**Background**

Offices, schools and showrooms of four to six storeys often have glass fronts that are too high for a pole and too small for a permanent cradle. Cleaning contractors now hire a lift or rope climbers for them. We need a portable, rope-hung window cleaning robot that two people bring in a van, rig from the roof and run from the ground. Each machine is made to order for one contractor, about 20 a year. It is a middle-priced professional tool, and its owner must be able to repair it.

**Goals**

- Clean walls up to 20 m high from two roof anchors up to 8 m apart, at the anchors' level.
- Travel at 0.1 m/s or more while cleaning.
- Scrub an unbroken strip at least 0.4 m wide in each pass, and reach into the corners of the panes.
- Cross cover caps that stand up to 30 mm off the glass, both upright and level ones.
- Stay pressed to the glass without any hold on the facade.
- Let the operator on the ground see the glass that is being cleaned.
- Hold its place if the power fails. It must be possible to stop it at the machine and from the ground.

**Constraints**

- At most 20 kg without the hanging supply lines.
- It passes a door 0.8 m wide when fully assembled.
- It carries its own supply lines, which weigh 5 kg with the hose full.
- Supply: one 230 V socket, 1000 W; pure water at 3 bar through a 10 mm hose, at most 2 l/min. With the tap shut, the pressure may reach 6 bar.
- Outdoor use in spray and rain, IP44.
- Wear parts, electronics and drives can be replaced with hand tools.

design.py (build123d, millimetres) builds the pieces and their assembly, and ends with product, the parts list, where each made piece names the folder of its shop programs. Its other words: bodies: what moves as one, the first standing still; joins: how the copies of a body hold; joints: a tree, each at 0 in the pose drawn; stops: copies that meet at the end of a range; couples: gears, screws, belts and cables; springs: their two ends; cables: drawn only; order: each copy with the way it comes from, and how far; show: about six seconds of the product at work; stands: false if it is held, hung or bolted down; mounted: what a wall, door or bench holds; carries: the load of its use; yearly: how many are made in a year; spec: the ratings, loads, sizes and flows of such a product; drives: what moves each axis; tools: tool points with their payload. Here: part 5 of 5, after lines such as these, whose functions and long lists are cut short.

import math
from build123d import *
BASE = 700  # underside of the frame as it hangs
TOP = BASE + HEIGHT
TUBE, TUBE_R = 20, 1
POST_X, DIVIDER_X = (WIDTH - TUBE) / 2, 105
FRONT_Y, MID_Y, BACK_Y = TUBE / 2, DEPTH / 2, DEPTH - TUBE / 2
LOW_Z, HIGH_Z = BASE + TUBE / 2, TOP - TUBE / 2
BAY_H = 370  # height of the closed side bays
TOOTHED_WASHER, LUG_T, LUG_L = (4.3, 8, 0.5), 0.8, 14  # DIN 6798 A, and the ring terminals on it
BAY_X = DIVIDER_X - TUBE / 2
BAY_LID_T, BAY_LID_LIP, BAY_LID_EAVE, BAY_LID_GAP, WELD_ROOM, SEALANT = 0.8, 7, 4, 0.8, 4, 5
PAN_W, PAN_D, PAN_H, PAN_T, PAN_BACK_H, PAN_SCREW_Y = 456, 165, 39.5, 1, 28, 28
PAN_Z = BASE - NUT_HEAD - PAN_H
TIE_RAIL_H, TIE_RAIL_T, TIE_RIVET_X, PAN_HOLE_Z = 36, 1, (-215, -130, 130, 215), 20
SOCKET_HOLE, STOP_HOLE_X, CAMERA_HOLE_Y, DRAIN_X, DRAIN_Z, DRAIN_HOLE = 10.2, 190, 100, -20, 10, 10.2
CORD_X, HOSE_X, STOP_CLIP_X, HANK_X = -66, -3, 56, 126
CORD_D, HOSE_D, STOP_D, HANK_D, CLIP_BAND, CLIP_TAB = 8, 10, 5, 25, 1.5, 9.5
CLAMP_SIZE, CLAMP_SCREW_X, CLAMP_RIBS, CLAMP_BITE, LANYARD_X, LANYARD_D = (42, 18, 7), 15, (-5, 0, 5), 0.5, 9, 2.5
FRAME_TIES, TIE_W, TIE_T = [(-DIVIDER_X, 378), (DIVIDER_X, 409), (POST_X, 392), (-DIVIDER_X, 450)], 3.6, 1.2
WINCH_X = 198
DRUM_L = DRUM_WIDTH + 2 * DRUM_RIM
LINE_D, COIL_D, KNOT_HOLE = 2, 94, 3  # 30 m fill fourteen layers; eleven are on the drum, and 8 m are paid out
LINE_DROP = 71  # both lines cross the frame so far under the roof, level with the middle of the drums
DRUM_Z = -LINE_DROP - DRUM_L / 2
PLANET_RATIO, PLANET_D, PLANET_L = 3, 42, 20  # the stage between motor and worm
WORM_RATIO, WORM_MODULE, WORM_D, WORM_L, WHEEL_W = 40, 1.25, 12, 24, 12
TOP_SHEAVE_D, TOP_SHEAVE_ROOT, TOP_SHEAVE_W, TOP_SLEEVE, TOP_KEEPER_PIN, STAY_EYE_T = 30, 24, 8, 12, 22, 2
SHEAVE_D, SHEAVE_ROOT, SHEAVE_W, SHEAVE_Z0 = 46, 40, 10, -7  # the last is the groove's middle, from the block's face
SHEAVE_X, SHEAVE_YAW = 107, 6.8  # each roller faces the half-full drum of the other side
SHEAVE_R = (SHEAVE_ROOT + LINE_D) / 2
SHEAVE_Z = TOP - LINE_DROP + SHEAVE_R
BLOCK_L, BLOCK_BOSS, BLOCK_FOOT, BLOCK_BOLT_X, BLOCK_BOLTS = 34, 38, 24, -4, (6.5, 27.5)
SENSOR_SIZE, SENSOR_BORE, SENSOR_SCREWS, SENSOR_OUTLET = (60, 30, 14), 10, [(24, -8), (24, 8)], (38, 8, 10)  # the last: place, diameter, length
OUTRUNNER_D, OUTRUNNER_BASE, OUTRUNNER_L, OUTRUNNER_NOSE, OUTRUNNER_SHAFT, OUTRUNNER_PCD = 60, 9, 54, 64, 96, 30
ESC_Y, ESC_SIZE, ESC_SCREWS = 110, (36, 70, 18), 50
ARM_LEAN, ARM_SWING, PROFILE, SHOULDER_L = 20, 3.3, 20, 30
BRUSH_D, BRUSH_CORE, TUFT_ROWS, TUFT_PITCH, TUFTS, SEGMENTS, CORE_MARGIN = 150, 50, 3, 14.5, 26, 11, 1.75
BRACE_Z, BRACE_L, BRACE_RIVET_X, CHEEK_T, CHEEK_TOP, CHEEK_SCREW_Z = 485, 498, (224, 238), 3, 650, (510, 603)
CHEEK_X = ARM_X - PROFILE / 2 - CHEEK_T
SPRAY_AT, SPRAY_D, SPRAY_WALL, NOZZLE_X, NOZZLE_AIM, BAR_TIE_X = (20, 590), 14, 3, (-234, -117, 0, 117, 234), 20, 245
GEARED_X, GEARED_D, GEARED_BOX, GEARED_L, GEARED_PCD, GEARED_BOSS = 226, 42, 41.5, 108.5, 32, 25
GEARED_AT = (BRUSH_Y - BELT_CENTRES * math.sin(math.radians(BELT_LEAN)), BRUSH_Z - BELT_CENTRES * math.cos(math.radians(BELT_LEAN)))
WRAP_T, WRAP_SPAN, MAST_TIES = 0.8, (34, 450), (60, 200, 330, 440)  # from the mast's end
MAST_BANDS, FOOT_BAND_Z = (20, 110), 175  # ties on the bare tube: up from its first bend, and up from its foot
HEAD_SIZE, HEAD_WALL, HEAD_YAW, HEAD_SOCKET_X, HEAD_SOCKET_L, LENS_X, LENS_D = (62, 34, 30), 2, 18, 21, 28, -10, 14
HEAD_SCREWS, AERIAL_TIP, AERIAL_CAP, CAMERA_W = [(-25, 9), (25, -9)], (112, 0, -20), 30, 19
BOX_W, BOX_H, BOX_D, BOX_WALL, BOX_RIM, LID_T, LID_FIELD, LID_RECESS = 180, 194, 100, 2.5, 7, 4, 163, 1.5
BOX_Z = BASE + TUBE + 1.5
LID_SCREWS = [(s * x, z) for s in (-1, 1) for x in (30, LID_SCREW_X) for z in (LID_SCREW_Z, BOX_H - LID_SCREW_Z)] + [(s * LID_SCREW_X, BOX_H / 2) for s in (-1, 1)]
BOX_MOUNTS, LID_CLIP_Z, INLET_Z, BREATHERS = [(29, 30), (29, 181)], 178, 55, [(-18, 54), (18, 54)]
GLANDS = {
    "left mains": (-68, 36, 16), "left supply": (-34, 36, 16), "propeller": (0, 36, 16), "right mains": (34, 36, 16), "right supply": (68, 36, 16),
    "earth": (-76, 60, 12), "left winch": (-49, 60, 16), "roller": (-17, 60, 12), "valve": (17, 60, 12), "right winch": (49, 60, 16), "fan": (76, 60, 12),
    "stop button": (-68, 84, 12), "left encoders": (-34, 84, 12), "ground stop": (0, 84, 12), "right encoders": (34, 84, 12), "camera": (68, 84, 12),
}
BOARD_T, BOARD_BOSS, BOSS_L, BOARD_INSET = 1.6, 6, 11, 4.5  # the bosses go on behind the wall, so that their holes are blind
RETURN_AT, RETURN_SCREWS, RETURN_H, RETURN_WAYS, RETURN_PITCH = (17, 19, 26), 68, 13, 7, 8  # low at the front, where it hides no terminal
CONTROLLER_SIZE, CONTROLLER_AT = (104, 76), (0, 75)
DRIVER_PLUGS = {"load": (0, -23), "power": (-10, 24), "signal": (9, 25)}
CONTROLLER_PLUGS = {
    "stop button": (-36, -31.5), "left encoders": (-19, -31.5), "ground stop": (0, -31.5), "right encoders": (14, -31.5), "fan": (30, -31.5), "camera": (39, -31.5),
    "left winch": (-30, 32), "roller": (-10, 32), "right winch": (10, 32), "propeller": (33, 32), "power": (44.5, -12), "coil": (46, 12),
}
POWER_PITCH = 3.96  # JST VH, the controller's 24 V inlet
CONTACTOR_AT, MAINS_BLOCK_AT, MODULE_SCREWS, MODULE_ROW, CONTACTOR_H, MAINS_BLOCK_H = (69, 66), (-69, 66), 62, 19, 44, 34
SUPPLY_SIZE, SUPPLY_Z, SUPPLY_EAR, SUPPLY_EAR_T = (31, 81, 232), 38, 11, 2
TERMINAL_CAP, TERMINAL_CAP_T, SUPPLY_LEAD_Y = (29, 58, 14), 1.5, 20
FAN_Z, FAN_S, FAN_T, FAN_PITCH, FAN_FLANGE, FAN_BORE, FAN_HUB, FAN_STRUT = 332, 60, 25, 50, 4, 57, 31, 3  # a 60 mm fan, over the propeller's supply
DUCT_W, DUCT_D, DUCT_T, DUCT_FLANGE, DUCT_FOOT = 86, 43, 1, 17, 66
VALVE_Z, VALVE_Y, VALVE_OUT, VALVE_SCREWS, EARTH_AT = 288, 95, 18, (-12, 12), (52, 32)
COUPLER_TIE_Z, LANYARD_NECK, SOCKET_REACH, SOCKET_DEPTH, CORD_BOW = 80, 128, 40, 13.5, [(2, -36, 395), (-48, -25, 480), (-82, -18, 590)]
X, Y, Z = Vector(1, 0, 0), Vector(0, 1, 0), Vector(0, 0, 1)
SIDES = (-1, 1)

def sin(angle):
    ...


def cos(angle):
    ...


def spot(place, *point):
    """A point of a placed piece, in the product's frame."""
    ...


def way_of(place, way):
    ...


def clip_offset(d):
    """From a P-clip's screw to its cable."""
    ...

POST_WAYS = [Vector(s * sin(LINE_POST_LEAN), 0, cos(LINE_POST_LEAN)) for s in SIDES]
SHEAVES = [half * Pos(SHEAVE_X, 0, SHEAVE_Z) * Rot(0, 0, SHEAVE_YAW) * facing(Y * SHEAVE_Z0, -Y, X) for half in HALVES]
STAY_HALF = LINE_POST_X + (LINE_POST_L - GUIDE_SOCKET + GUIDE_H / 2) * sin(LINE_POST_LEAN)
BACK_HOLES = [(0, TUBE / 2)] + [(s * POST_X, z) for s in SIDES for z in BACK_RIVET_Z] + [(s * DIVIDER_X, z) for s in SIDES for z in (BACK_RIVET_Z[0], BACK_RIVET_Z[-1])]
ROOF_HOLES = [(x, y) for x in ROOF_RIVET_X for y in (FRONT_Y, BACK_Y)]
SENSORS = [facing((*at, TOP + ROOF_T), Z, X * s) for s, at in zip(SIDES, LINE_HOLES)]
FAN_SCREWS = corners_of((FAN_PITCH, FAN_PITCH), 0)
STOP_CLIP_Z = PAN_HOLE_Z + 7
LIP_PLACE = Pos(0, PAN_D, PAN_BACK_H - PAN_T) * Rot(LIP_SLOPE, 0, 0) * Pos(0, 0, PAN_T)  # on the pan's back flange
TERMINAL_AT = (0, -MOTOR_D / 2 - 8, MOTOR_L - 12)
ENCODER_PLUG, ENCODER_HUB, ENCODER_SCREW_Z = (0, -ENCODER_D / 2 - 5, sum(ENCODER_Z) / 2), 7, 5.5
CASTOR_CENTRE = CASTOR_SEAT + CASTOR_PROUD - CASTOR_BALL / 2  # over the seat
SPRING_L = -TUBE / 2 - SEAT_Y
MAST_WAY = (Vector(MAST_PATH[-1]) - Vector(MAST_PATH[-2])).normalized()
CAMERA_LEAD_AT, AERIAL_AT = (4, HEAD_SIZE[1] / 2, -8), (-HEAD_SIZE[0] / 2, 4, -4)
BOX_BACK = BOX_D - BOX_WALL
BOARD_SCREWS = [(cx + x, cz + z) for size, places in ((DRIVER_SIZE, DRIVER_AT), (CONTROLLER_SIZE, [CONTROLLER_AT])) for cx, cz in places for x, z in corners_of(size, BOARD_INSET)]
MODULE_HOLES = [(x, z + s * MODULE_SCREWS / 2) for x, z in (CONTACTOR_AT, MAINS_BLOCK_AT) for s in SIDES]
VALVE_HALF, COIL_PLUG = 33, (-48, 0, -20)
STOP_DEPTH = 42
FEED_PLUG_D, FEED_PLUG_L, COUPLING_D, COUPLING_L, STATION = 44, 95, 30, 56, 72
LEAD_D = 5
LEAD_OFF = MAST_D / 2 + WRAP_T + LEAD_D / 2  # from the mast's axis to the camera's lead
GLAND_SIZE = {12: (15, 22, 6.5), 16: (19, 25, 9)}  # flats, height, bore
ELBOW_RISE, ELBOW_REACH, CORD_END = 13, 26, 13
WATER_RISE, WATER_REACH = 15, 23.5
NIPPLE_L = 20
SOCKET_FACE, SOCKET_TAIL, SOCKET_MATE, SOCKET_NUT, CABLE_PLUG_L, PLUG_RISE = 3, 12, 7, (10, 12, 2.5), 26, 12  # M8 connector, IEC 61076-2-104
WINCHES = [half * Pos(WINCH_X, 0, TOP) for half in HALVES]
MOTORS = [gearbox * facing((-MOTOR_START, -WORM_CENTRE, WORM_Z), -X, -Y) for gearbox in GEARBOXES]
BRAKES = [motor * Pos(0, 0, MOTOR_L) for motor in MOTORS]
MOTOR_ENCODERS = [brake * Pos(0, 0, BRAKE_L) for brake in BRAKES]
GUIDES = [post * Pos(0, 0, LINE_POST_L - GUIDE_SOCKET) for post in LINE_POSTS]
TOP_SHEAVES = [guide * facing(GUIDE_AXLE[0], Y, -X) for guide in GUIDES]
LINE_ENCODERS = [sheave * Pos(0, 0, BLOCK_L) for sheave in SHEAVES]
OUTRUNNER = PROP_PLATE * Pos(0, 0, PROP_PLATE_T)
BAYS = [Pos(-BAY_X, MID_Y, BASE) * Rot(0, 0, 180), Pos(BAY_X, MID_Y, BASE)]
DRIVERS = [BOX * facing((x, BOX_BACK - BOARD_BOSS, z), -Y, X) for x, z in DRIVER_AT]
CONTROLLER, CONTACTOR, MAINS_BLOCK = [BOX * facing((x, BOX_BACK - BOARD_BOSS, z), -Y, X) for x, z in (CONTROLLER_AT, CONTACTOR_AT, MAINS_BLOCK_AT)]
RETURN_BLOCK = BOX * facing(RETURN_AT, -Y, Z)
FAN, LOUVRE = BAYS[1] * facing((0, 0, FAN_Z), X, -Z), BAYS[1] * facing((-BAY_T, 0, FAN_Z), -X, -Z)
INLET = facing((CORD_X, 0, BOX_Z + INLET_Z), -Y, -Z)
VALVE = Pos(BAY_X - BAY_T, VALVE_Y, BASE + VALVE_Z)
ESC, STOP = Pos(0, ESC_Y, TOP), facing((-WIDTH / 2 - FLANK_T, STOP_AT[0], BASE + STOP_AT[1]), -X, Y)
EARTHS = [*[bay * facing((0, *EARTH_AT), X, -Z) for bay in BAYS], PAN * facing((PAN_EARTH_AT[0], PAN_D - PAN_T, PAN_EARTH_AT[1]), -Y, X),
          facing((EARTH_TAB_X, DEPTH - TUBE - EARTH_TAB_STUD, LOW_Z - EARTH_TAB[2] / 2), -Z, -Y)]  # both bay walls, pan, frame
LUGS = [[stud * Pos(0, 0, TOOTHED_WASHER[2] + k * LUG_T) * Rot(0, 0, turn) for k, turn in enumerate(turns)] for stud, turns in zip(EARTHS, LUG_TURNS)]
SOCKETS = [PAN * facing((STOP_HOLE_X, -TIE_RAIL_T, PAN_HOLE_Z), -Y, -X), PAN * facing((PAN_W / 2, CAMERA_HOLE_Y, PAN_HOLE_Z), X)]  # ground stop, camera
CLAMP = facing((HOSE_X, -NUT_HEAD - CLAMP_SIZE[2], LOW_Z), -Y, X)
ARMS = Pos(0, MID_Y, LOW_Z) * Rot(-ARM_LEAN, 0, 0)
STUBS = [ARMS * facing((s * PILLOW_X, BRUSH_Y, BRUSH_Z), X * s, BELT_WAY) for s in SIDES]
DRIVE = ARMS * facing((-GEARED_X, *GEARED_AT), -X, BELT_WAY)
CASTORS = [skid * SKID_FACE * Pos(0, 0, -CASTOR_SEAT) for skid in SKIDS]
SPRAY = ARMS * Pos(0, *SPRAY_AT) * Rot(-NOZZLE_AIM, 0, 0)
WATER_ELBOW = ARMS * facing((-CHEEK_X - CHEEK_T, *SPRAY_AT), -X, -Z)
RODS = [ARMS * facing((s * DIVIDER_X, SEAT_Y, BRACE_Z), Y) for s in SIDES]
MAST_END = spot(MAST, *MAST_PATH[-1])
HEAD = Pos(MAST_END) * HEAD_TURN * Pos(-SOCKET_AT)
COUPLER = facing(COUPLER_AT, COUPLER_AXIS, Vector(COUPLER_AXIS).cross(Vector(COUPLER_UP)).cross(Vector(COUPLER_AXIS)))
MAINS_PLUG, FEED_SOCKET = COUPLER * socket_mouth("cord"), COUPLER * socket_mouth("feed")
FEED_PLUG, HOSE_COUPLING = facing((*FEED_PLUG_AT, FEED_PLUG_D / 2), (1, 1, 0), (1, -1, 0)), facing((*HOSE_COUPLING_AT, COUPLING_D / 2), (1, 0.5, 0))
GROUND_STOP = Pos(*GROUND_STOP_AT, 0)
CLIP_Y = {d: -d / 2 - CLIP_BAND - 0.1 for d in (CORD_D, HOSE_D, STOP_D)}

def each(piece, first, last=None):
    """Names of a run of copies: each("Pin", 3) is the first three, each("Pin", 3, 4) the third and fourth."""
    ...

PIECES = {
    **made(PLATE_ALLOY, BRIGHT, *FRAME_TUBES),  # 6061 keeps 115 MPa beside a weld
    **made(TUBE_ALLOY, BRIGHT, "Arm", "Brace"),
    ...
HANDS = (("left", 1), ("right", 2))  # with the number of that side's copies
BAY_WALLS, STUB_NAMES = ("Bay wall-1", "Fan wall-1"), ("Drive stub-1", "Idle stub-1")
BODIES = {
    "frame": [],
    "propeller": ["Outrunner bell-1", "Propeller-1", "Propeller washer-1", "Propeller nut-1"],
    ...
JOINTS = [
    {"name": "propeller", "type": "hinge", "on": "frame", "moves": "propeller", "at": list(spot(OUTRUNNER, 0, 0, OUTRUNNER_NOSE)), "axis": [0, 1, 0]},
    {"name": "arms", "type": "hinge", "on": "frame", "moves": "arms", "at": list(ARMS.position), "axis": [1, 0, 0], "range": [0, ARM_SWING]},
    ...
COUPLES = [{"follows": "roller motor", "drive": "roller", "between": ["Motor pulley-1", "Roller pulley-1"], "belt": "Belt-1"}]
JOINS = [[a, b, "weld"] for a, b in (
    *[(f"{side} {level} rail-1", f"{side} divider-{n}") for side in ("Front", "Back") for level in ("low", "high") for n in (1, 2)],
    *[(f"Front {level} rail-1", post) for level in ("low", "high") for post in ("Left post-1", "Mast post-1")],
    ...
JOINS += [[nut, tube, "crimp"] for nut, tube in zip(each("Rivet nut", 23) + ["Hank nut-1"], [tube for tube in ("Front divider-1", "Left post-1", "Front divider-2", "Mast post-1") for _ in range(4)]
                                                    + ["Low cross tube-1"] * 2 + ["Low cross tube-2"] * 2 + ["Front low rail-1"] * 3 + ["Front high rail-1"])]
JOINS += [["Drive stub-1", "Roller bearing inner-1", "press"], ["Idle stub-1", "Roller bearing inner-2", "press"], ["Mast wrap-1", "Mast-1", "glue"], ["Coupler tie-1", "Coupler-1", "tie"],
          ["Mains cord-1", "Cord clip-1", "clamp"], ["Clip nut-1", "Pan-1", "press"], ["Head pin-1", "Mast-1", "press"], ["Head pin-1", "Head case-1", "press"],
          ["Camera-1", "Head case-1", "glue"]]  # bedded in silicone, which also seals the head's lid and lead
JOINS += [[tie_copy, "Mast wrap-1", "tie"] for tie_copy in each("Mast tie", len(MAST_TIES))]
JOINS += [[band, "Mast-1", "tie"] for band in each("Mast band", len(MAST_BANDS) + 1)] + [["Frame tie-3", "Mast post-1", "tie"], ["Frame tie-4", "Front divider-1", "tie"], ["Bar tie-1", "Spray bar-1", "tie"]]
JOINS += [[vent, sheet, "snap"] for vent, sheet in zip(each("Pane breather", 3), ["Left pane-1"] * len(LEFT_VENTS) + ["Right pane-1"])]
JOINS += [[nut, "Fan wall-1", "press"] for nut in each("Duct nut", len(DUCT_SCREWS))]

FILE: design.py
for hand, n in HANDS:
    pair = (2 * n - 1, 2 * n)
    BODIES[f"{hand} drum"] = [f"{piece}-{n}" for piece in ("Drum shaft", "Drum", "Line coil", "Drum key", "Gear key", "Worm wheel")] + each("Drum circlip", 3 * n - 2, 3 * n) + each("Drum bearing inner", *pair)
    BODIES[f"{hand} armature"] = [f"{piece}-{n}" for piece in ("Armature", "Brake key", "Brake disc", "Encoder disc", "Encoder set screw")]
    BODIES[f"{hand} sheave"] = [f"Measuring roller-{n}", f"Sheave circlip-{n}", f"Encoder disc-{n + 2}", f"Encoder set screw-{n + 2}", f"Line bearing inner-{n}", f"Sheave bearing inner-{n}"]
    BODIES[f"{hand} top sheave"], BODIES[f"{hand} castor"] = [f"Top sheave-{n}"], [f"Castor ball-{n}"]
    JOINTS += [
        {"name": f"{hand} winch", "type": "hinge", "on": "frame", "moves": f"{hand} drum", "at": list(spot(WINCHES[n - 1], 0, 0, DRUM_Z + DRUM_L / 2)), "axis": [0, 0, 1]},
        {"name": f"{hand} armature", "type": "hinge", "on": "frame", "moves": f"{hand} armature", "at": list(MOTORS[n - 1].position), "axis": [1, 0, 0]},
        {"name": f"{hand} sheave", "type": "hinge", "on": "frame", "moves": f"{hand} sheave", "at": list(SHEAVES[n - 1].position), "axis": list(way_of(SHEAVES[n - 1], Z))},
        {"name": f"{hand} top sheave", "type": "hinge", "on": "frame", "moves": f"{hand} top sheave", "at": list(spot(TOP_SHEAVES[n - 1], 0, 0, TOP_SLEEVE / 2)), "axis": [0, 1, 0]},
        {"name": f"{hand} castor", "type": "ball", "on": "arms", "moves": f"{hand} castor", "at": list(spot(CASTORS[n - 1], 0, 0, CASTOR_CENTRE)), "axis": [1, 0, 0], "slack": True},
    ]
    COUPLES += [{"follows": f"{hand} armature", "drive": f"{hand} winch", "ratio": PLANET_RATIO * WORM_RATIO * SIDES[n - 1], "between": [f"Armature-{n}", f"Worm wheel-{n}"], "unit": True}]
    JOINS += [[f"Line coil-{n}", f"Drum-{n}", "linked"], [f"Guide pin-{n}", f"Line post-{n}", "press"], [f"Shoe pin-{n}", f"Arm-{n}", "press"],
              [f"Keeper pin-{n}", f"Line guide-{n}", "press"], [f"Keeper pin-{n}", f"Top keeper-{n}", "press"], [f"Castor cup-{n}", f"Skid-{n}", "glue"],
              [f"Terminal cap-{n}", f"Power supply-{n}", "glue"], [f"Pillow seal-{n}", f"Pillow-{n}", "press"], [f"Frame tie-{n}", f"Front divider-{n}", "tie"],
              [f"Roller bearing outer-{n}", f"Pillow-{n}", "glue"], [f"Arm cap-{n}", f"Arm-{n}", "press"], [f"Seat nut-{n}", f"Spring seat-{n}", "press"],
              [f"Mast pin-{n}", "Mast post-1", "press"], [f"Mast pin-{n}", "Mast-1", "press"], [f"Guide pin-{n}", f"Line guide-{n}", "press"],
              [f"Core pin-{n}", STUB_NAMES[n - 1], "press"], [f"End pin-{n}", STUB_NAMES[n - 1], "press"], [f"Breather-{n}", "Box lid-1", "snap"],
              [f"Bumper-{n}", f"Spring seat-{n}", "glue"], [f"Shoe pin-{n}", f"Arm shoe-{n}", "press"]]
    JOINS += [[f"Drum bearing inner-{pair[0]}", f"Drum shaft-{n}", "press"], *[[nut, BAY_WALLS[n - 1], "press"] for nut in each("Supply nut", 4 * n - 3, 4 * n)]]
    JOINS += [[f"Drum bearing outer-{k}", f"Spider-{k}", "press"] for k in pair] + [[seal, f"Bay lid-{n}", "glue"] for seal in each("Bay seal", 4 * n - 3, 4 * n)]
    for bearing in ("Line bearing", "Sheave bearing"):
        JOINS += [[f"{bearing} outer-{n}", f"Roller block-{n}", "glue"], [f"{bearing} inner-{n}", f"Measuring roller-{n}", "press"]]


# Order of assembly


def put(copies, way=None, travel=30, **more):
    step = {"put": [copies] if isinstance(copies, str) else copies, **more}
    return {**step, "from": list(Vector(way).normalized()), "travel": travel} if way is not None else step


def group(name, *steps):
    return {"group": name, "steps": list(steps)}


ARM_Y, ARM_Z = way_of(ARMS, Y), way_of(ARMS, Z)


def winch_steps(hand, n):
    out, lower, upper, key_way, tail = X * SIDES[n - 1], 2 * n - 1, 2 * n, way_of(WINCHES[n - 1], X), way_of(MOTORS[n - 1], Z)
    return [
        *[group(f"{hand} {name} spider", put(f"Spider-{k}"), put([f"Drum bearing outer-{k}", f"Drum bearing inner-{k}"], way, 15)) for name, k, way in (("lower", lower, Z), ("upper", upper, -Z))],
        group(f"{hand} gear motor",
              put([f"{piece}-{n}" for piece in ("Gearbox", "Worm wheel", "Motor case", "Armature")]),
              put(f"Brake key-{n}", way_of(BRAKES[n - 1], X), 10),
              put([f"Brake body-{n}", f"Brake disc-{n}"], tail, 40),
              put(each("Brake screw", 3 * n - 2, 3 * n), tail, 35),
              put([f"Encoder case-{n}", f"Encoder disc-{n}"], tail, 15),
              put(f"Encoder screw-{n}", tail, 25),
              put(f"Encoder set screw-{n}", way_of(MOTOR_ENCODERS[n - 1], X), 14)),
        group(f"{hand} winch",
              put(f"Drum shaft-{n}"),
              put(f"Drum key-{n}", key_way, 10),
              put(f"Drum-{n}", Z, 90),
              put(f"Drum circlip-{3 * n - 2}", Z, 70), put(f"Drum circlip-{3 * n - 1}", Z, 15),
              put(f"Line coil-{n}", in_place="wound"),
              put(f"@{hand} lower spider", -Z, 65),  # pressed on by a tube on the inner ring, through the spider's bore
              put(each("Winch spacer", 4 * n - 3, 4 * n), Z, 20),
              put(each("Spacer screw", 8 * n - 7, 8 * n - 4), -Z, 20),
              put(f"Drum shroud-{n}", Z, 90),
              put(f"@{hand} upper spider", Z, 15),
              put(each("Spacer screw", 8 * n - 3, 8 * n), Z, 20),
              put(f"Gear key-{n}", key_way, 10),
              put(f"@{hand} gear motor", -Z, 55),
              put(each("Gearbox screw", 3 * n - 2, 3 * n), -Z, 15),
              put(f"Drum circlip-{3 * n}", -Z, 10)),
        put(f"@{hand} winch", out, 240),
        put(each("Winch screw", 4 * n - 3, 4 * n), Z, 15),
    ]


def sheave_steps(hand, n):
    """Each bearing is pressed on by its inner ring, with the sheave on the press's table; the outer rings slide, so no force crosses the balls."""
    out, back = way_of(SHEAVES[n - 1], X), way_of(SHEAVES[n - 1], Z)
    return [
        put(f"Limit sensor-{n}", Z, 15), put(each("Sensor screw", 2 * n - 1, 2 * n), Z, 28), put(each("Sensor nut", 2 * n - 1, 2 * n), -Z, 12),
        group(f"{hand} spindle", put(f"Measuring roller-{n}"), put([f"Line bearing outer-{n}", f"Line bearing inner-{n}"], back, 50)),
        group(f"{hand} measuring unit",
              put(f"Roller block-{n}"),
              put(f"Roller keeper-{n}", -back, 25),
              put(f"Keeper screw-{n}", -out, 14),
              put(f"@{hand} spindle", -back, 62),
              put([f"Sheave bearing outer-{n}", f"Sheave bearing inner-{n}"], back, 22),
              put(f"Sheave circlip-{n}", back, 15),
              put([f"Encoder case-{n + 2}", f"Encoder disc-{n + 2}"], back, 15),
              put(f"Encoder screw-{n + 2}", back, 25),
              put(f"Encoder set screw-{n + 2}", out, 14)),
        put(each("Crush sleeve", 2 * n - 1, 2 * n), -Z, 22),
        put(f"@{hand} measuring unit", -Z, 40),
        put(each("Block bolt", 2 * n - 1, 2 * n), Z, 35),
    ]


def guide_steps(hand, n):
    up = way_of(GUIDES[n - 1], Z)
    return [
        put(f"Line guide-{n}", up, 20), put(f"Guide pin-{n}", way_of(GUIDES[n - 1], X * SIDES[n - 1]), 30),
        put(f"Top keeper-{n}", Y, 30), put(f"Keeper pin-{n}", up, 30), put([f"Top sheave-{n}", f"Top sleeve-{n}"], Y, 15),
    ]


def earth_steps(n):
    way, first = way_of(EARTHS[n - 1], Z), sum(map(len, LUGS[:n - 1])) + 1
    return [put(f"Earth screw-{n}", -way, 14), *[put(copy, way, 12) for copy in (f"Earth washer-{n}", *each("Earth lug", first, first + len(LUGS[n - 1]) - 1), f"Earth nut-{n}")]]


FAN_WALL_STEPS = [
    put(["Fan frame-1", "Fan rotor-1"], X, 25), put("Louvre-1", -X, 10),
    *[put(f"Louvre nut-{k}", way_of(LOUVRE, Y * y), 15) for k, (_, y) in enumerate(FAN_SCREWS, 1)], put(each("Louvre screw", 4), -X, 20),
    put("Water valve-1", -X, 20), put(each("Valve screw", 2), X, 12),
    put("Air duct-1", X, 45), put(each("Duct washer", 4), X, 8), put(each("Duct screw", 4), X, 12),
]


def bay_steps(hand, n):
    out, cooled = X * SIDES[n - 1], hand == "right"
    return [
        group(f"{hand} bay", put(BAY_WALLS[n - 1]), put(each("Supply nut", 4 * n - 3, 4 * n) + (each("Duct nut", 4) if cooled else []), -out, 8),
              put(f"Power supply-{n}", out, 20), put(each("Supply screw", 4 * n - 3, 4 * n), out, 12), put(f"Terminal cap-{n}", -Z, 10), *(FAN_WALL_STEPS if cooled else [])),
        put(f"@{hand} bay", path=[list(out * -60), [0, -200, 0]]),
        put(each("Bay rivet", 4 * n - 3, 4 * n), -out, 12),
        *earth_steps(n),
        put(f"Bay lid-{n}", path=[[0, 0, 28], [0, 25, 0], list(out * 170)], turn={"at": [0, TUBE, BASE + BAY_H], "axis": [1, 0, 0], "angle": 60}),  # it goes in tilted, between the posts
        put(each("Lid rivet", 2 * n - 1, 2 * n) + each("Flange rivet", 2 * n - 1, 2 * n), Z, 12),
        put(each("Bay seal", 4 * n - 3, 4 * n), in_place="poured"),
    ]


def arm_steps(hand, n):
    out = X * SIDES[n - 1]
    return [
        group(f"{hand} arm",
              put(f"Arm-{n}"),
              put(each("Slot nut", 2 * n - 1, 2 * n), ARM_Z, 220),
              put(f"Arm cap-{n}", ARM_Z, 10),
              put(f"Arm shoe-{n}", -ARM_Z, 30),
              put(f"Shoe pin-{n}", ARM_Y, 30),
              put(f"{hand.title()} cheek-1", -out, 20),
              put(each("Cheek screw", 2 * n - 1, 2 * n), -out, 12)),
    ]


def skid_steps(n):
    """The cone covers the brace's rivets and the bracket's nuts, so it goes on after them."""
    out = X * SIDES[n - 1]
    return [put(f"Skid-{n}", ARM_Y, 30), put(each("Skid bolt", 2 * n - 1, 2 * n), out, 20), put(each("Skid nut", 2 * n - 1, 2 * n), -out, 10), put([f"Castor cup-{n}", f"Castor ball-{n}"], Y, 20)]


def pillow_steps(n):
    """The bearing is pressed onto the loose stub by its inner ring; the pillow slides over it, and the seal goes in last."""
    out = X * SIDES[n - 1]
    return [put([f"Roller bearing outer-{n}", f"Roller bearing inner-{n}"], out, 42), put(f"Pillow-{n}", out, 42), put(f"Pillow seal-{n}", out, 32)]


def both(piece, way, travel, count=1):
    """The left copies come from the left, and the right ones from the right."""
    return [put(each(piece, count * (n - 1) + 1, count * n), way * SIDES[n - 1], travel) for _, n in HANDS]


PIN_WAY = way_of(STUBS[0], Y)
GLAND_COPIES = [(size, k, at) for size, thread_d in (("Large", 16), ("Small", 12)) for k, at in enumerate([at for at in GLANDS.values() if at[2] == thread_d], 1)]
GLAND_ROWS = [[f"{size} gland-{k}" for size, k, at in GLAND_COPIES if at[1] == row] for row in (60, 36, 84)]  # the middle row is fitted, cabled and drawn tight first, while a spanner has room
GLAND_NUTS = [[f"{size} gland nut-{k}" for size, k, at in GLAND_COPIES if (at[0] > 0) == (s > 0)] for s in SIDES]
ORDER = [
    put("Front low rail-1"),
    put("Left post-1", -X), put("Mast post-1", X),
    put(each("Front divider", 2), Z),
    put("Front high rail-1", Z),
    put(each("Low cross tube", 2) + each("Mid cross tube", 2) + each("High cross tube", 2), Y),
    put(each("Back post", 2), Y), put(["Back low rail-1", "Back high rail-1"], Y), put(each("Back divider", 2), Y),
    *[put(f"Line post-{n}", POST_WAYS[n - 1], 25) for _, n in HANDS],
    *both("Pivot boss", X, 25), put("Earth tab-1", -Y),
    put(each("Rivet nut", 16) + each("Rivet nut", 21, 23) + ["Hank nut-1"], -Y, 15), put(each("Rivet nut", 17, 20), -Z, 15),
    *earth_steps(4), *bay_steps(*HANDS[0]), *bay_steps(*HANDS[1]),
    put("Roof-1", Y, 180), put(each("Roof rivet", len(ROOF_HOLES)), Z, 12),
    *sheave_steps(*HANDS[0]), *sheave_steps(*HANDS[1]),
    put("Speed controller-1", -Z, 20), put(each("Speed controller screw", 2), Z, 12),
    *winch_steps(*HANDS[0]), *winch_steps(*HANDS[1]),
    *guide_steps(*HANDS[0]), *guide_steps(*HANDS[1]), put("Post stay-1", Y, 10), put(each("Top bolt", 2), Y, 30),
    group("box",
          put("Control box-1"),
          *[put(row, -Z, 12) for row in GLAND_ROWS],
          *[put(nuts, path=[[0, 0, 15], [-3.5 * s, 0, 0], [0, -18, 0], [0, 0, 15], [0, -BOX_D, 0]]) for s, nuts in zip(SIDES, GLAND_NUTS)],
          *[put(piece, path=[[0, -y, 0], [x, 0, 0], [0, -BOX_D, 0]]) for piece, x, y in (("Contactor-1", -16, 20), ("Mains block-1", 16, MAINS_BLOCK_H + 2))],
          put([*each("Driver board", 3), "Controller board-1"], -Y, 100),
          put(each("Board screw", len(BOARD_SCREWS + MODULE_HOLES)), -Y, 100),
          put("Return block-1", -Y, 30), put(each("Return block screw", 2), -Y, 30),
          put("Box gasket-1", -Y, 10)),
    put("@box", path=[[0, 0, 30], [0, -120, 0]]), put(each("Box shim", 4), -Y, 45), *both("Box washer", X, 8, 2), *both("Box screw", X, 15, 2),
    put("Stop panel-1", -X, 10), put("Flank panel-1", X, 10), *both("Flank rivet", X, 12, 4), put("Stop button-1", -X, 10), put("Stop contacts-1", path=[[25, 0, 0], [0, -90, 0]]),
    put("Back panel-1", path=[[0, 0, -BAY_LID_LIP - 1], [0, 10, 0]]), put(each("Back rivet", len(BACK_HOLES)), Y, 12),
    *[group(f"{hand} seat", put(f"Spring seat-{n}"), put(f"Seat nut-{n}", -ARM_Y, 10)) for hand, n in HANDS],
    put("@left seat", Y, 10), put("@right seat", Y, 10), put(each("Seat rivet", 4), Y, 12),
    put(each("Bumper", 2), ARM_Y, 10), put(each("Arm spring", 2), ARM_Y, 35),
    *arm_steps(*HANDS[0]), *arm_steps(*HANDS[1]),
    group("drive stub", put("Drive stub-1"), put("Pulley key-1", way_of(STUBS[0], X), 10), put("Roller pulley-1", X, 90), put("Roller set screw-1", way_of(STUBS[0], X), 20),
          put("Belt-1", -X, 65), *pillow_steps(1)),
    group("idle stub", put("Idle stub-1"), *pillow_steps(2)),
    group("roller",
          put(["Brush core-1", *each("Tuft rows", SEGMENTS)]),
          put("@drive stub", -X, 65), put("@idle stub", X, 65),
          put(each("Core pin", 2), PIN_WAY, 100),
          *both("End brush", X, 25), put(each("End pin", 2), PIN_WAY, 100)),
    group("roller motor",
          put("Motor bracket-1"),
          put(["Roller motor-1", "Roller motor shaft-1"], X, 25),
          put(each("Roller motor screw", 4), -X, 12),
          put("Motor pulley-1", -X, 20),
          put("Motor set screw-1", way_of(DRIVE, X), 12)),
    group("arms",
          put("Brace-1"), put(each("Crush sleeve", 7, 8), -ARM_Y, 22),
          put("@left arm", ARM_Y, 25), put("@right arm", ARM_Y, 25), put(each("Brace rivet", 4), ARM_Y, 12),
          put("Spray bar-1", -ARM_Y, 50), put("Water elbow-1", -X, 12), put("Water plug-1", X, 12), put(each("Nozzle", len(NOZZLE_X)), way_of(SPRAY, Z), 10),
          put("Bar tie-1", in_place="tied"), put("Belt shield-1", X, 25), put(each("Guard screw", 2), -X, 12),
          put("@roller", -ARM_Y, 60),
          put(each("Pillow washer", 4), ARM_Y, 10), put(each("Pillow bolt", 4), ARM_Y, 35), put(each("Stay bolt", 2), ARM_Y, 50), put(each("Hood stay", 2), -ARM_Y, 12),
          put("@roller motor", path=[list(-ARM_Y * 2), [30, 0, 0], list(-ARM_Y * 60)]),
          put(each("Bracket bolt", 2), -ARM_Y, 35), put(each("Bracket nut", 2), ARM_Y, 10),
          *skid_steps(1), *skid_steps(2),
          put("Belt guard-1", way_of(DRIVE, -Y), 90), put(each("Guard screw", 3, 4), X, 12), put("Guard screw-5", way_of(DRIVE, -Y), 12),
          put("Hood-1", -ARM_Y, 40), put(each("Hood washer", 2), -ARM_Y, 10), put(each("Hood screw", 2), -ARM_Y, 15)),
    put("@arms", (0, 1, 0.6), 140), *both("Pivot screw", X, 45),
    put(each("Rebound pad", 2), ARM_Y, 10), put(each("Rebound washer", 2), ARM_Y, 10), put(each("Spring bolt", 2), ARM_Y, 105),
    *[put(f"Jam nut-{n}", path=[list(-ARM_Y * 5.7), list(X * SIDES[n - 1] * 25)]) for _, n in HANDS],
    group("head",
          put("Head case-1"),
          put(["Aerial-1", "Aerial cap-1"], way_of(HEAD, -X), 8),
          put("Aerial nut-1", path=[list(way_of(HEAD, X) * 12), list(way_of(HEAD, -Y) * 30)]),
          put("Camera-1", way_of(HEAD, -Y), 48),
          put("Head lid-1", way_of(HEAD, -Y), 10),
          put(each("Head screw", 2), way_of(HEAD, -Y), 10)),
    group("mast", put("Mast-1"), put("Mast wrap-1", in_place="wound"), put(each("Mast tie", len(MAST_TIES)), in_place="tied"), put("@head", MAST_WAY, 32), put("Head pin-1", Z, 30)),
    put("@mast", Z, 160), put(each("Mast pin", 2), X, 28),
    group("propeller motor", put(["Outrunner stator-1", "Outrunner bell-1"]), put("Propeller plate-1", Y, 10), put(each("Outrunner screw", 4), Y, 12)),
    put(each("Crush sleeve", 5, 6), -Y, 22), put("@propeller motor", -Y, 20), put(each("Plate bolt", 2), -Y, 35), put(each("Plate nut", 2), path=[[0, 14, 0], [0, 0, -35], [0, -120, 0]]),
    group("pan",
          put("Pan-1"), put("Clip nut-1", Y, 8),
          put("Tie rail-1", -Y, 10), put(each("Tie rail rivet", 4) + ["Stop cable clip-1", "Panel socket-1"], -Y, 15), put("Clip screw-3", -Y, 14), put("Socket nut-1", Y, 14),
          put("Panel socket-2", X, 15), put("Socket nut-2", -X, 14), put("Drain nipple-1", Y, 12), put("Drain nut-1", -Y, 12), *earth_steps(3),
          put("Lip-1", way_of(LIP_PLACE, Y), 70), put(each("Lip rivet", 4), way_of(LIP_PLACE, Z), 12)),
    # every lead is now connected in the open box, and its gland drawn tight from below; then pan, lid and panes close the robot
    put("@pan", -Z, 45), put(each("Pan screw", 4), -Z, 15), put("Elbow plug-1", -Y, 10), put("Cable plug-1", X, 10),
    group("cord", put(["Mains cord-1", "Mains plug-1"]), put("Cord clip-1", along="Mains cord-1")),
    group("lid", put("Box lid-1"), put(["Inlet gland-1", "Hose clip-1", *each("Breather", 2)], -Y, 12), put("Large gland nut-8", Y, 8), put("Box screw-5", -Y, 15), put("@cord", -Z, 15)),
    put("@lid", -Y, 20), put(each("Lid washer", len(LID_SCREWS)), -Y, 10), put(each("Lid screw", len(LID_SCREWS)), -Y, 20),
    put(["Hose clamp-1", "Hank clip-1"], -Y, 10), put("Hose clamp-2", -Y, 10), put(each("Clamp screw", 2) + each("Clip screw", 2), -Y, 28),
    *[put(sheets, path=[[0, -0.5, 0], [0, 0, -BAY_LID_LIP - 1], [0, -10, 0]]) for sheets in (["Left pane-1", "Right pane-1"], each("Bezel", 2))],  # up under the lids' lips
    put(each("Pane screw", 16), -Y, 20), put(each("Pane breather", 3), -Y, 10),
    put(each("Frame tie", len(FRAME_TIES)) + each("Mast band", len(MAST_BANDS) + 1), in_place="tied"),
    put("Propeller-1", -Y, 35), put("Propeller washer-1", -Y, 25), put("Propeller nut-1", -Y, 22),
    put("Coupler-1", -way_of(MAINS_PLUG, Z), 15), put("Coupler tie-1", in_place="tied"), put("Feed gland-1", way_of(FEED_SOCKET, Z), 12),
    put(["Feed plug-1", "Hose coupling-1", "Ground stop-1"], Z),
]


# Working figures, with 22.9 kg on the lines
# Spooling: each drum winds the line of the other side, so the lead is 305 long and the line runs onto the 18 wide spool within 1.5 degrees.
# Winch: 0.21 N m x 120 x 0.6 = 15 N m. Both lines at 60 degrees pull 225 N, on a radius of 48: 11 N m with the sheaves' loss, 3.9 A, and 16 W of heat in the motor.
#   The worm's lead is 6 degrees: from rest, 7 A give 0.29 N m x 120 x 0.38 = 13 N m. The wheel's teeth carry 460 N, 55 MPa. The brake holds 60 N m; 0.1 to 0.2 m/s.
# Measuring rollers: each bears 340 N, 18 MPa in the fillet of its spindle, which outlasts the line. A snatch of 980 N puts 2.1 kN on the 6002 and 0.64 kN on the 698,
#   whose static ratings are 2.85 and 0.9 kN.
# Limits: the encoders keep their counts without power, and the controller stops with five turns left on a drum or a line at 60 degrees. Each line runs through a ring sensor,
#   which a whipping trips just beyond each end; that is also the datum. A drum that turns without its roller means slack.
#   Whatever the processor does, the stop loop opens at a whipping or at 8.3 A: 520 N of pull on a full drum, before the lines are flatter than 78 degrees.
# Hang: the centre of mass lies at y = 111, or 85 with the full hose; under thrust the frame stays within 3 degrees of upright.
# Propeller: 30 N at 3800 rpm and 455 W. The bristles sweep down the glass, and the arms then yield between 22 and 32 N, so they float under that thrust.
#   Its supply loses 29 W. The fan draws 19 m3/h along it at 4 m/s, which keeps the case 20 K over the air.
# Arms: under thrust the balls run on the glass, and hold the cones' rims and the nozzles clear of caps 30 high. The spring bolts keep 2 from their slots over the whole swing.
# Roller: 1.1 N m x 1.875 x 0.95 = 2.0 N m at 168 rpm, against 1.1 N m of drag.
# Water: 1.5 l/min at 3 bar. The five jets run 54 to the glass, where their fans are 155 wide at a pitch of 117, and reach the end brushes.


def washing(time, left, right, arms, seconds):
    roller, top = (COIL_D - LINE_D) / (2 * SHEAVE_R), (COIL_D - LINE_D) / (TOP_SHEAVE_ROOT + LINE_D)
    return {"seconds": seconds, "steady": True, "move": {"propeller": 1380 * time, "roller": -330 * time, "fan": 900 * time, "arms": arms, "left winch": -right, "right winch": -left,
                                                          "left sheave": -left * roller, "right sheave": -right * roller, "left top sheave": left * top, "right top sheave": -right * top}}


# Lines, hoses and cables

BLACK_LEAD, GREY_LEAD, EARTH_LEAD, CLEAR_HOSE = "black rubber", "#6f7075 plastic", "#9db32a plastic", "#a9b0c4 plastic"
CORE_D, WIRE_D = 2.4, 3.6  # 1 and 2.5 mm2
PAN_LOW, PAN_MAINS, PAN_HIGH = PAN_Z + 10, PAN_Z + 15, PAN_Z + 21  # where cables cross the pan, clear of its floor
RISER_Y, THIN_RISER_Y = 138, 120  # where they rise behind the box
RETURN_DROP, RETURN_RISE = 30, BOX_BACK - BOARD_BOSS - BOARD_T - RETURN_AT[1] + RETURN_H / 2  # minus cores come forward from the boards, and down into their block


def station(point, way, body="frame"):
    return [body, [round(v, 2) for v in point], [round(v, 3) for v in Vector(way).normalized()]]


def bent(d, corners, radius=0):
    """Stations of a cable that runs straight from corner to corner, with bends of 3.3 diameters' radius."""
    points = [Vector(p) for p in corners]
    ways = [(b - a).normalized() for a, b in zip(points, points[1:])]
    stations = [station(points[0], ways[0])]
    for p, before, after in zip(points[1:], ways, ways[1:]):
        cut = (radius or 3.3 * d) * math.tan(math.radians(before.get_angle(after)) / 2)
        stations += [station(p - before * cut, before), station(p + after * cut, after)] if cut > 0.3 else []
    stations.append(station(points[-1], ways[-1]))
    return [b for a, b in zip([None] + stations, stations) if a is None or math.dist(a[1], b[1]) > 0.5]


def slack(*points):
    """Stations of a free run between the first and the last point, which only steer it."""
    return [station(p, Vector(b) - Vector(a)) for a, p, b in zip(points, points[1:], points[2:])]


def cable(d, finish, *runs):
    return {"d": d, "finish": finish, "through": [stop for run in runs for stop in run]}


def lead(d, *corners, finish=BLACK_LEAD):
    return cable(d, finish, bent(d, corners))


def gland(name, *heights):
    x, y, _ = GLANDS[name]
    return [(x, LID_T + y, z) for z in heights]


def plug(place, at, rise, z=BOARD_T):
    return [spot(place, Vector(at) + Z * height) for height in (z, z + rise)]


def terminal(place, column, row, rise):
    return plug(place, (8 * column, MODULE_ROW * row), rise + 4, 0.6 * (CONTACTOR_H if place is CONTACTOR else MAINS_BLOCK_H) - 4)


def returning(way, *corners, d=WIRE_D):
    """A minus core, to that way of the common block."""
    return lead(d, *corners, *[spot(RETURN_BLOCK, x, -way * RETURN_PITCH, RETURN_H / 2) for x in (RETURN_DROP, 0)], finish="blue plastic")


def from_controller(name):
    """From a plug on the controller's lower edge, through its gland, down into the pan."""
    end, (x, y, _) = spot(CONTROLLER, CONTROLLER_PLUGS[name][0], 3 - CONTROLLER_SIZE[1] / 2, BOARD_T + 2.5), gland(name, 0)[0]
    return [end, (end.X, end.Y, BOX_Z + 29.5), (x, y, BOX_Z + 14.5), (x, y, PAN_HIGH)]


def on_arms(point, way):
    return station(spot(ARMS, *point), way_of(ARMS, way), "arms")


def line(n, lean, length):
    """From the other side's drum, under the measuring roller, up through the roof and over the top sheave; it leans out toward its anchor."""
    side, sheave, top, top_r = SIDES[n - 1], SHEAVES[n - 1], spot(TOP_SHEAVES[n - 1], 0, 0, TOP_SLEEVE / 2), (TOP_SHEAVE_ROOT + LINE_D) / 2
    off, rise = math.degrees(math.asin(COIL_D / 2 / (WINCH_X + SHEAVE_X))), math.degrees(math.atan2(SHEAVE_X + SHEAVE_R - STAY_HALF + top_r, top.Z - SHEAVE_Z))
    drum = spot(WINCHES[2 - n], -COIL_D / 2 * sin(off), COIL_D / 2 * cos(off), -LINE_DROP)
    under = [station(spot(sheave, SHEAVE_R * sin(a), -SHEAVE_R * cos(a), SHEAVE_Z0), way_of(sheave, (cos(a), sin(a), 0))) for a in (0, 45, 90 + rise)]
    over = [station(top + Vector(-side * cos(a), 0, sin(a)) * top_r, (side * sin(a), 0, cos(a))) for a in (-rise, lean)]
    low, leaves, meets, free = [Vector(stop[1]) for stop in (under[0], under[-1], *over)]
    return cable(LINE_D, "#2a2a2e plastic", bent(LINE_D, [drum, drum + (low - drum) * 0.9]), under, bent(LINE_D, [leaves + (meets - leaves) * k for k in (0.1, 0.9)]), over,
                 [station(free + Vector(over[1][2]) * length, over[1][2])])


def winch_leads(hand, n):
    side, motor, encoder, sheave = SIDES[n - 1], MOTORS[n - 1], MOTOR_ENCODERS[n - 1], SHEAVES[n - 1]
    x, plug_z = GLANDS[f"{hand} winch"][0], BLOCK_L + ENCODER_PLUG[2]
    box, socket, outlet = spot(motor, *TERMINAL_AT), spot(encoder, *ENCODER_PLUG), spot(LINE_ENCODERS[n - 1], *ENCODER_PLUG)
    low, inner, tail = BASE + 340, side * 12, spot(SENSORS[n - 1], SENSOR_OUTLET[0], 0, -SENSOR_OUTLET[2])
    return [
        lead(7, *plug(DRIVERS[2 * n - 2], (-6 * side, DRIVER_PLUGS["load"][1]), 30), *gland(f"{hand} winch", PAN_LOW + 3), (x, RISER_Y, PAN_LOW + 3),
             *([(x, RISER_Y, low + 5), (box.X, box.Y, low + 5)] if side > 0 else [(x, RISER_Y, low - 50), (box.X, box.Y, low)]), box),
        lead(3, box - X * side * 7, box - (side * 7, 0, 11), box - (side * 30, 0, 11), box - (side * 30, 0, -11)),  # on to the brake
        lead(5, *from_controller(f"{hand} encoders"), (socket.X, THIN_RISER_Y + 2, PAN_HIGH), (socket.X, THIN_RISER_Y + 2, low - 5), (socket.X, socket.Y, low + 30), socket),
        lead(3, outlet, outlet - Z * 14, (inner, outlet.Y, outlet.Z - 14), (inner, socket.Y + 2, socket.Z - 22), socket + (0, 2, -22), socket + Y * 2),
        lead(3, tail, tail - Z * 27, *[spot(sheave, x, y, plug_z) for x, y in ((30, 15), (30, ENCODER_PLUG[1] + 2), (6, ENCODER_PLUG[1] + 2))]),  # from the limit sensor
    ]


def earth_end(stud, lug, reach):
    """From the barrel of that lug outward."""
    return [spot(LUGS[stud][lug], LUG_L + x, 0, 2) for x in (0, reach)]


def supply_end(side, y, z):
    """Along the pan at that height, and up through the terminal cap."""
    return [(side * (BAY_X + SUPPLY_EAR_T + TERMINAL_CAP[0] / 2), MID_Y + y * SUPPLY_LEAD_Y, height) for height in (z, BASE + SUPPLY_Z)]


def hank(turn):
    """One turn of the camera lead's spare length, through its clip."""
    y, z = -9 - 5 * turn, HIGH_Z - clip_offset(HANK_D) + 4 * (turn % 2) - 2
    return [(236 - 4 * turn, y, z), (92 + 3 * turn, y, z), (120, y - 2, z + 55 + 4 * turn), (236 - 4 * turn, y - 4, z + 70 + 4 * turn)]

UNDER_MAST = [MAST_END - MAST_WAY * s - Z * LEAD_OFF for s in (MAST_TIES[0] - 3, MAST_TIES[-1] + 3)]
TO_ESC = [*gland("propeller", PAN_LOW), (0, RISER_Y, PAN_LOW), (0, RISER_Y, TOP - ESC_SIZE[2])]
VALVE_PORT, VALVE_PLUG = spot(VALVE, -VALVE_OUT, 0, 0), spot(VALVE, *COIL_PLUG)
FAN_LEAD = [(DUCT_D - 5, PAN_HIGH - BASE), (DUCT_D - 5, FAN_Z - 48), (FAN_T / 2, FAN_Z - 48), (FAN_T / 2, FAN_Z - FAN_S / 2)]  # up inside the duct
ELBOW_X, STOP_RUN = -CHEEK_X - CHEEK_T - WATER_RISE, PAN_Z + STOP_CLIP_Z - clip_offset(STOP_D)
DRAIN_END, LANYARD_TOP = Vector(DRAIN_X, PAN_D + NIPPLE_L, PAN_Z + DRAIN_Z), spot(CLAMP, -LANYARD_X, CLAMP_SIZE[1] / 2 + 2, 0)
PLUG_ENDS = [[spot(SOCKETS[0], CABLE_PLUG_L + x, 0, SOCKET_FACE + PLUG_RISE) for x in (0, 18)], [spot(SOCKETS[1], 0, 0, SOCKET_FACE + CABLE_PLUG_L + z) for z in (0, 18)]]
SOCKET_TAILS = [[spot(socket, 0, 0, -SOCKET_TAIL - z) for z in (40, 0)] for socket in SOCKETS]

# Electrics
# 230 V, 5 A: feed plug with residual-current switch, orange feed, coupler, grey cord, mains block (fuse T 6.3 A in the live core),
#   one 3 x 0.75 cable to each power supply. The earth wire runs to studs on the left bay wall, the frame's bare tab, the fan wall and the pan,
#   each with a toothed washer, and a lug for every wire.
# 24 V, 20.8 A (left supply): controller, and through the contactor's first pole the three driver boards (2 x 2.5 each, 10 A fuses, 12 A plugs).
#   With every drive at its limit: 2 x 7 + 2.8 + 0.6 (brakes) + 0.2 (valve) + 0.4 (controller, coil) + 0.1 (fan and limit sensors, fed by the controller) = 18.1 A.
# 24 V, 20.8 A (right supply): through the second pole to the speed controller (2 x 2.5 and a signal pair), which feeds the outrunner's three phases.
#   It takes 19 A at full thrust and is set to 20 A at most; the 30 A of the peak torque flow only in the phases, while the propeller runs up.
# 5 V, 1 A (converter on the controller): processor, radio, inertial unit, four encoders, the camera, and the gates that switch brakes, valve and contactor.
#   Through the control cables it also feeds the drivers' current sensors, so the overload comparators read zero current while the contactor is open.
# Driver boards 1 and 3: winch motor (0.5 A idle, 5.2 A rated, limited to 7 A) and its brake (0.3 A), one 4-core cable each.
#   Board 2: roller motor (limited to its rated 2.8 A) and water valve (0.2 A).
# Sensors: the leads of limit sensor and measuring roller join the motor encoder's in its plug, and one 7-core cable a side runs to the controller.
#   The crimped contacts of signal leads pass the glands bare, and click into their housings in the box. Camera and ground stop unplug at the pan.
# Each pin-out on the controller has a housing of its own: JST VH 2 (24 V in), XH 2 (contactor coil), XH 3 (propeller),
#   PH 2 (camera), PH 3 (ground stop), PH 4 (fan), PH 5 (stop button), PH 7 (drivers) and PH 8 (encoders).
# Stop loop: stop button on the left flank, ground stop, two limit relays, and the self-holding run relay, which comparators drop at 8.3 A in a winch; then the contactor's coil,
#   which the processor can only switch off. Opening the loop cuts all drives, closes the brakes and shuts the valve. The key on the ground stop resets it, and bridges the limits while it is held.
CABLES = [
    line(1, 18, 540), line(2, 2, 515),
    *winch_leads(*HANDS[0]), *winch_leads(*HANDS[1]),
    # mains
    cable(CORD_D, "#d8481c plastic", [station(FEED_PLUG.position, -way_of(FEED_PLUG, Z))],
          slack(FEED_PLUG.position, (110, 10, 30), (66, 0, 99), (40, 10, 181), (2, 40, 270), (-25, 28, 340), (-28, 0, 385), (8, -26, 378), (32, -32, 320), (62, -40, 250), (66, -34, 196), (26, -18, 186), (-12, -10, 222)),
          [station(spot(FEED_SOCKET, 0, 0, z), -way_of(FEED_SOCKET, Z)) for z in (GLAND_SIZE[16][1], -12)]),
    *[lead(CORE_D, spot(INLET, CORD_END, k * CORE_D, ELBOW_RISE), spot(INLET, 0, k * CORE_D, ELBOW_RISE), spot(INLET, 0, k * CORE_D, -25), spot(INLET, -70, k * CORE_D, -25),
           spot(INLET, -70, 30 + k * CORE_D, -25), spot(INLET, 8, 30 + k * CORE_D, -45), *terminal(MAINS_BLOCK, k, -1, 30)[::-1], finish=finish)
      for k, finish in ((-1, "brown plastic"), (0, EARTH_LEAD), (1, "blue plastic"))],  # the cord's cores, with a loop that lets the lid open
    cable(LANYARD_D, GREY_LEAD, bent(LANYARD_D, [LANYARD_TOP, LANYARD_TOP - Z * 70, spot(COUPLER, 20, 0, LANYARD_NECK)]),
          [station(spot(COUPLER, 20 * cos(a), 20 * sin(a), LANYARD_NECK), way_of(COUPLER, (-sin(a), cos(a), 0))) for a in range(60, 361, 60)]),  # shorter than the cord, it carries coupler and feed
    lead(6.5, *terminal(MAINS_BLOCK, 0, 1, 35), *gland("left mains", PAN_MAINS), *supply_end(-1, -1, PAN_MAINS)),
    lead(6.5, *terminal(MAINS_BLOCK, 1, 1, 50), *gland("right mains", BOX_Z + 70, PAN_MAINS), *supply_end(1, -1, PAN_MAINS)),
    *[lead(WIRE_D, *corners, finish=EARTH_LEAD) for corners in (
        [*terminal(MAINS_BLOCK, 0, -1, 11), *gland("earth", BOX_Z + 19, PAN_HIGH + 4), *earth_end(0, 0, 33)[::-1]],
        [*earth_end(0, 1, 22), *earth_end(3, 0, 15)[::-1]],
        [*earth_end(3, 1, 30), *earth_end(1, 1, 22)[::-1]],
        [*earth_end(1, 0, 43), *earth_end(2, 0, 16)[::-1]])],
    # 24 V
    lead(8, *terminal(CONTACTOR, -1, -1, 29), *gland("left supply", BOX_Z + CONTACTOR_AT[1] - MODULE_ROW, PAN_LOW), *supply_end(-1, 1, PAN_LOW)),
    lead(8, *terminal(CONTACTOR, 0, -1, 29), *gland("right supply", PAN_LOW), *supply_end(1, 1, PAN_LOW)),
    lead(8, *terminal(CONTACTOR, 0, 1, 29), *gland("propeller", BOX_Z + CONTACTOR_AT[1] + MODULE_ROW), *TO_ESC),
    *[lead(WIRE_D, *terminal(CONTACTOR, -1, 1, 24 + 5 * k), *plug(driver, Vector(DRIVER_PLUGS["power"]) - X * 2.5, 30)[::-1], finish="red plastic") for k, driver in enumerate(DRIVERS)],
    lead(2, *terminal(CONTACTOR, -1, -1, 14), *plug(CONTROLLER, Vector(CONTROLLER_PLUGS["power"]) - Y * POWER_PITCH / 2, 42)[::-1], finish="red plastic"),
    *[lead(2, *terminal(CONTACTOR, 1, s, 24), *plug(CONTROLLER, Vector(CONTROLLER_PLUGS["coil"]) + Y * s * 1.25, 56)[::-1]) for s in SIDES],
    *[returning(way, *plug(driver, Vector(DRIVER_PLUGS["power"]) + X * 2.5, RETURN_RISE)) for way, driver in zip((-2, 0, 2), DRIVERS)],
    returning(3, *plug(CONTROLLER, Vector(CONTROLLER_PLUGS["power"]) + Y * POWER_PITCH / 2, RETURN_RISE), d=2),
    *[returning(way, *gland(name, BOX_Z + 2, BOX_Z + RETURN_AT[2] + RETURN_DROP)) for way, name in ((-3, "left supply"), (-1, "propeller"), (1, "right supply"))],
    cable(6, BLACK_LEAD, [station(spot(ESC, 0, -ESC_SIZE[1] / 2, -9), -Y)],
          slack((0, 90, 1240), (0, 44, 1205), (-22, 22, 1165), (-70, 0, 1158), (-104, -10, 1195), (-112, -12, 1240), (-85, -12, 1272), (-52, -10, 1262), (0, -9, 1225)),
          [station(spot(OUTRUNNER, -OUTRUNNER_D / 2 + 2, 10, 6), (1, 0, -0.5))]),
    cable(5, BLACK_LEAD, bent(5, [*plug(DRIVERS[1], (-5, DRIVER_PLUGS["load"][1]), 30), *gland("roller", BOX_Z + 60, PAN_HIGH), (-17, RISER_Y, PAN_HIGH), (-17, RISER_Y, BASE + 395), (-17, 185, BASE + 405)]),
          [on_arms((-50, GEARED_AT[0] - 8, GEARED_AT[1] - 55), (-0.3, 0, 1)), on_arms((GEARED_L + 6 - GEARED_X, *GEARED_AT), -X)]),
    lead(4, *plug(DRIVERS[1], (5, DRIVER_PLUGS["load"][1]), 30), *gland("valve", BOX_Z + 60, PAN_HIGH), (17, THIN_RISER_Y, PAN_HIGH), (17, THIN_RISER_Y, VALVE_PLUG.Z - 35), VALVE_PLUG - Z * 22, VALVE_PLUG),
    lead(3.5, *from_controller("fan"), *[spot(BAYS[1], x, 0, z) for x, z in FAN_LEAD]),
    # signals and the stop loop
    *[lead(3, *plug(CONTROLLER, CONTROLLER_PLUGS[name], 20), *plug(driver, DRIVER_PLUGS["signal"], 20)[::-1], finish=GREY_LEAD) for name, driver in zip(("left winch", "roller", "right winch"), DRIVERS)],
    cable(2, GREY_LEAD, bent(2, [*plug(CONTROLLER, CONTROLLER_PLUGS["propeller"], 54), *gland("propeller", BOX_Z + 60), *TO_ESC], 3.3 * 8)),  # from the gland on, inside the propeller's cable
    lead(1.8, spot(HEAD, Vector(AERIAL_AT) + X * (HEAD_WALL + 2)), spot(HEAD, LENS_X - CAMERA_W / 2, *AERIAL_AT[1:])),
    lead(4, *from_controller("stop button"), (-185, 88, PAN_HIGH), spot(STOP, 0, 0, -STOP_DEPTH - 24), spot(STOP, 0, 0, -STOP_DEPTH)),
    lead(STOP_D, *from_controller("ground stop"), (20, 52, PAN_HIGH - 2), *SOCKET_TAILS[0]),
    lead(LEAD_D, *from_controller("camera"), *SOCKET_TAILS[1]),
    cable(STOP_D, "#1e2a5e plastic", bent(STOP_D, [*PLUG_ENDS[0], (100, CLIP_Y[STOP_D] - TIE_RAIL_T, STOP_RUN), (0, CLIP_Y[STOP_D] - TIE_RAIL_T, STOP_RUN), (0, -12, 600)]),
          slack((0, -12, 600), (7, -16, 458), (14, -8, 385), (45, 30, 336), (44, 85, 330), (-10, 112, 310), (-14, 85, 225), (25, 70, 90), (45, 90, 10)), [station(spot(GROUND_STOP, 0, -STATION / 2 - 20, 20), Y)]),
    cable(LEAD_D, "#3a3a3e plastic", [station(spot(HEAD, CAMERA_LEAD_AT[0], -1, CAMERA_LEAD_AT[2]), way_of(HEAD, Y)), station(spot(HEAD, *CAMERA_LEAD_AT), way_of(HEAD, Y)),
                                   station(MAST_END - MAST_WAY * 18 + (-10, 0, -14), (0.5, 1, 0))],
          bent(LEAD_D, [*UNDER_MAST, UNDER_MAST[1] - MAST_WAY * 30, (POST_X - 6, -4, 1290), *hank(0), *hank(1), *hank(2)[:3], (POST_X + 16, -24, 1275), (POST_X + 18, -8, 1150)], 20),
          slack((POST_X + 18, -8, 1150), (280, 10, 1010), (314, 42, 880), (330, 92, 805), (322, 122, 735), (295, 105, 660)),
          bent(LEAD_D, PLUG_ENDS[1][::-1])),
    # water
    cable(HOSE_D, CLEAR_HOSE, [station(spot(HOSE_COUPLING, 0, 0, 15), -way_of(HOSE_COUPLING, Z)), station(HOSE_COUPLING.position, -way_of(HOSE_COUPLING, Z))],
          slack(HOSE_COUPLING.position, (120, -42, 18), (74, -48, 70), (43, -58, 145), (20, -56, 255), (0, -46, 385), (-18, -24, 538), (HOSE_X, 0, LOW_Z)),
          [station((HOSE_X, y, z + dz), Z) for y, z in ((CLAMP.position.Y, LOW_Z), (CLIP_Y[HOSE_D], BOX_Z + LID_CLIP_Z)) for dz in (-10, 10)],
          slack((HOSE_X, -10, 900), (4, -10, 960), (44, 0, 998), (90, 30, 995)), [station(VALVE_PORT - Y * y, Y) for y in (VALVE_HALF, VALVE_HALF - 15)]),
    cable(8, CLEAR_HOSE, bent(8, [VALVE_PORT + Y * (VALVE_HALF - 15), VALVE_PORT + Y * 62, VALVE_PORT + (0, 62, 115), VALVE_PORT + (-10, 100, 120)]),
          [on_arms((0, SPRAY_AT[0], 445), -X), on_arms((ELBOW_X + 35, SPRAY_AT[0], 445), -X), on_arms((ELBOW_X, SPRAY_AT[0], 480), Z), on_arms((ELBOW_X, SPRAY_AT[0], SPRAY_AT[1] - WATER_REACH + 13), Z)]),
    cable(11, "#4a4643 plastic", [station(DRAIN_END - Y * y, Y) for y in (14, 0)],
          slack((-20, 260, 720), (-12, 215, 620), (26, 160, 497), (60, 105, 380), (58, 66, 305), (8, 42, 245), (-63, 30, 195), (-120, 42, 172), (-150, 78, 182), (-138, 112, 232), (-85, 108, 268), (-27, 68, 240),
                (22, 38, 140), (70, 45, 30), (120, 110, 5), (170, 170, 0))),
]

product = {
    "name": "Rope-hung facade cleaning robot",
    "yearly": 20,
    "pieces": PIECES,
    "bodies": BODIES,
    "joins": JOINS,
    "joints": JOINTS,
    "stops": [{"joint": "arms", "at": 0, "between": ["Brace-1", "Rebound pad-1"]}, {"joint": "arms", "at": ARM_SWING, "between": ["Brace-1", "Bumper-1"]}],
    "couples": COUPLES,
    "springs": [{"copy": f"Arm spring-{n}", "from": ["frame", list(RODS[n - 1].position)], "to": ["arms", list(spot(RODS[n - 1], 0, 0, SPRING_L))]} for _, n in HANDS],
    "drives": [
        *[{"joint": f"{hand} winch", "by": [f"Motor case-{n}", f"Armature-{n}"], "rated": 15, "peak": 21, "speed": 225, "brake": True} for hand, n in HANDS],
        {"joint": "propeller", "by": ["Outrunner stator-1", "Outrunner bell-1"], "rated": 1, "peak": 1.6, "speed": 22800},
        {"joint": "roller", "by": ["Roller motor-1", "Roller motor shaft-1"], "rated": 1.9, "peak": 2, "speed": 1000},
    ],
    "tools": [{"on": "Hose clamp-2", "at": list(CLAMP.position), "payload_kg": 5}],  # 20 m of full hose, with the cables taped to it; it comes off with two screws and the valve's push-in port
    "cables": CABLES,
    "order": ORDER,
    "show": [washing(1, 0, 0, 0, 1), washing(2.5, 240, 240, 2.5, 1.5), washing(4, 0, 480, 1, 1.5), washing(6, -360, 120, 2.5, 2)],
    "stands": False,
    "mounted": each("Line guide", 2),
    "carries": [{"on": each("Hose clamp", 2), "newtons": 50}],
    "spec": {
        "grams": 15600,
        "volts": 230, "watts": 1000, "ip": 44,
        "loads": [*[{"joint": f"{hand} winch", "newton_metres": 15} for hand, _ in HANDS],
                  *[{"on": f"Measuring roller-{n}", "newtons": 340, "way": [-SIDES[n - 1], 0, 1], "at": list(spot(SHEAVES[n - 1], 0, 0, SHEAVE_Z0))} for _, n in HANDS],
                  {"joint": "roller", "newton_metres": 2}, {"on": "Propeller nut-1", "newtons": 40, "way": [0, 1, 0]}, {"in": "Spray bar-1", "bar": 6}],
        "flows": [{"of": "water", "bar": 3, "in": list(spot(WATER_ELBOW, WATER_REACH - 2, 0, WATER_RISE)), "out": list(spot(SPRAY, x, 0, SPRAY_D / 2 + 8)), "bore": 0.8} for x in NOZZLE_X],
    },
}
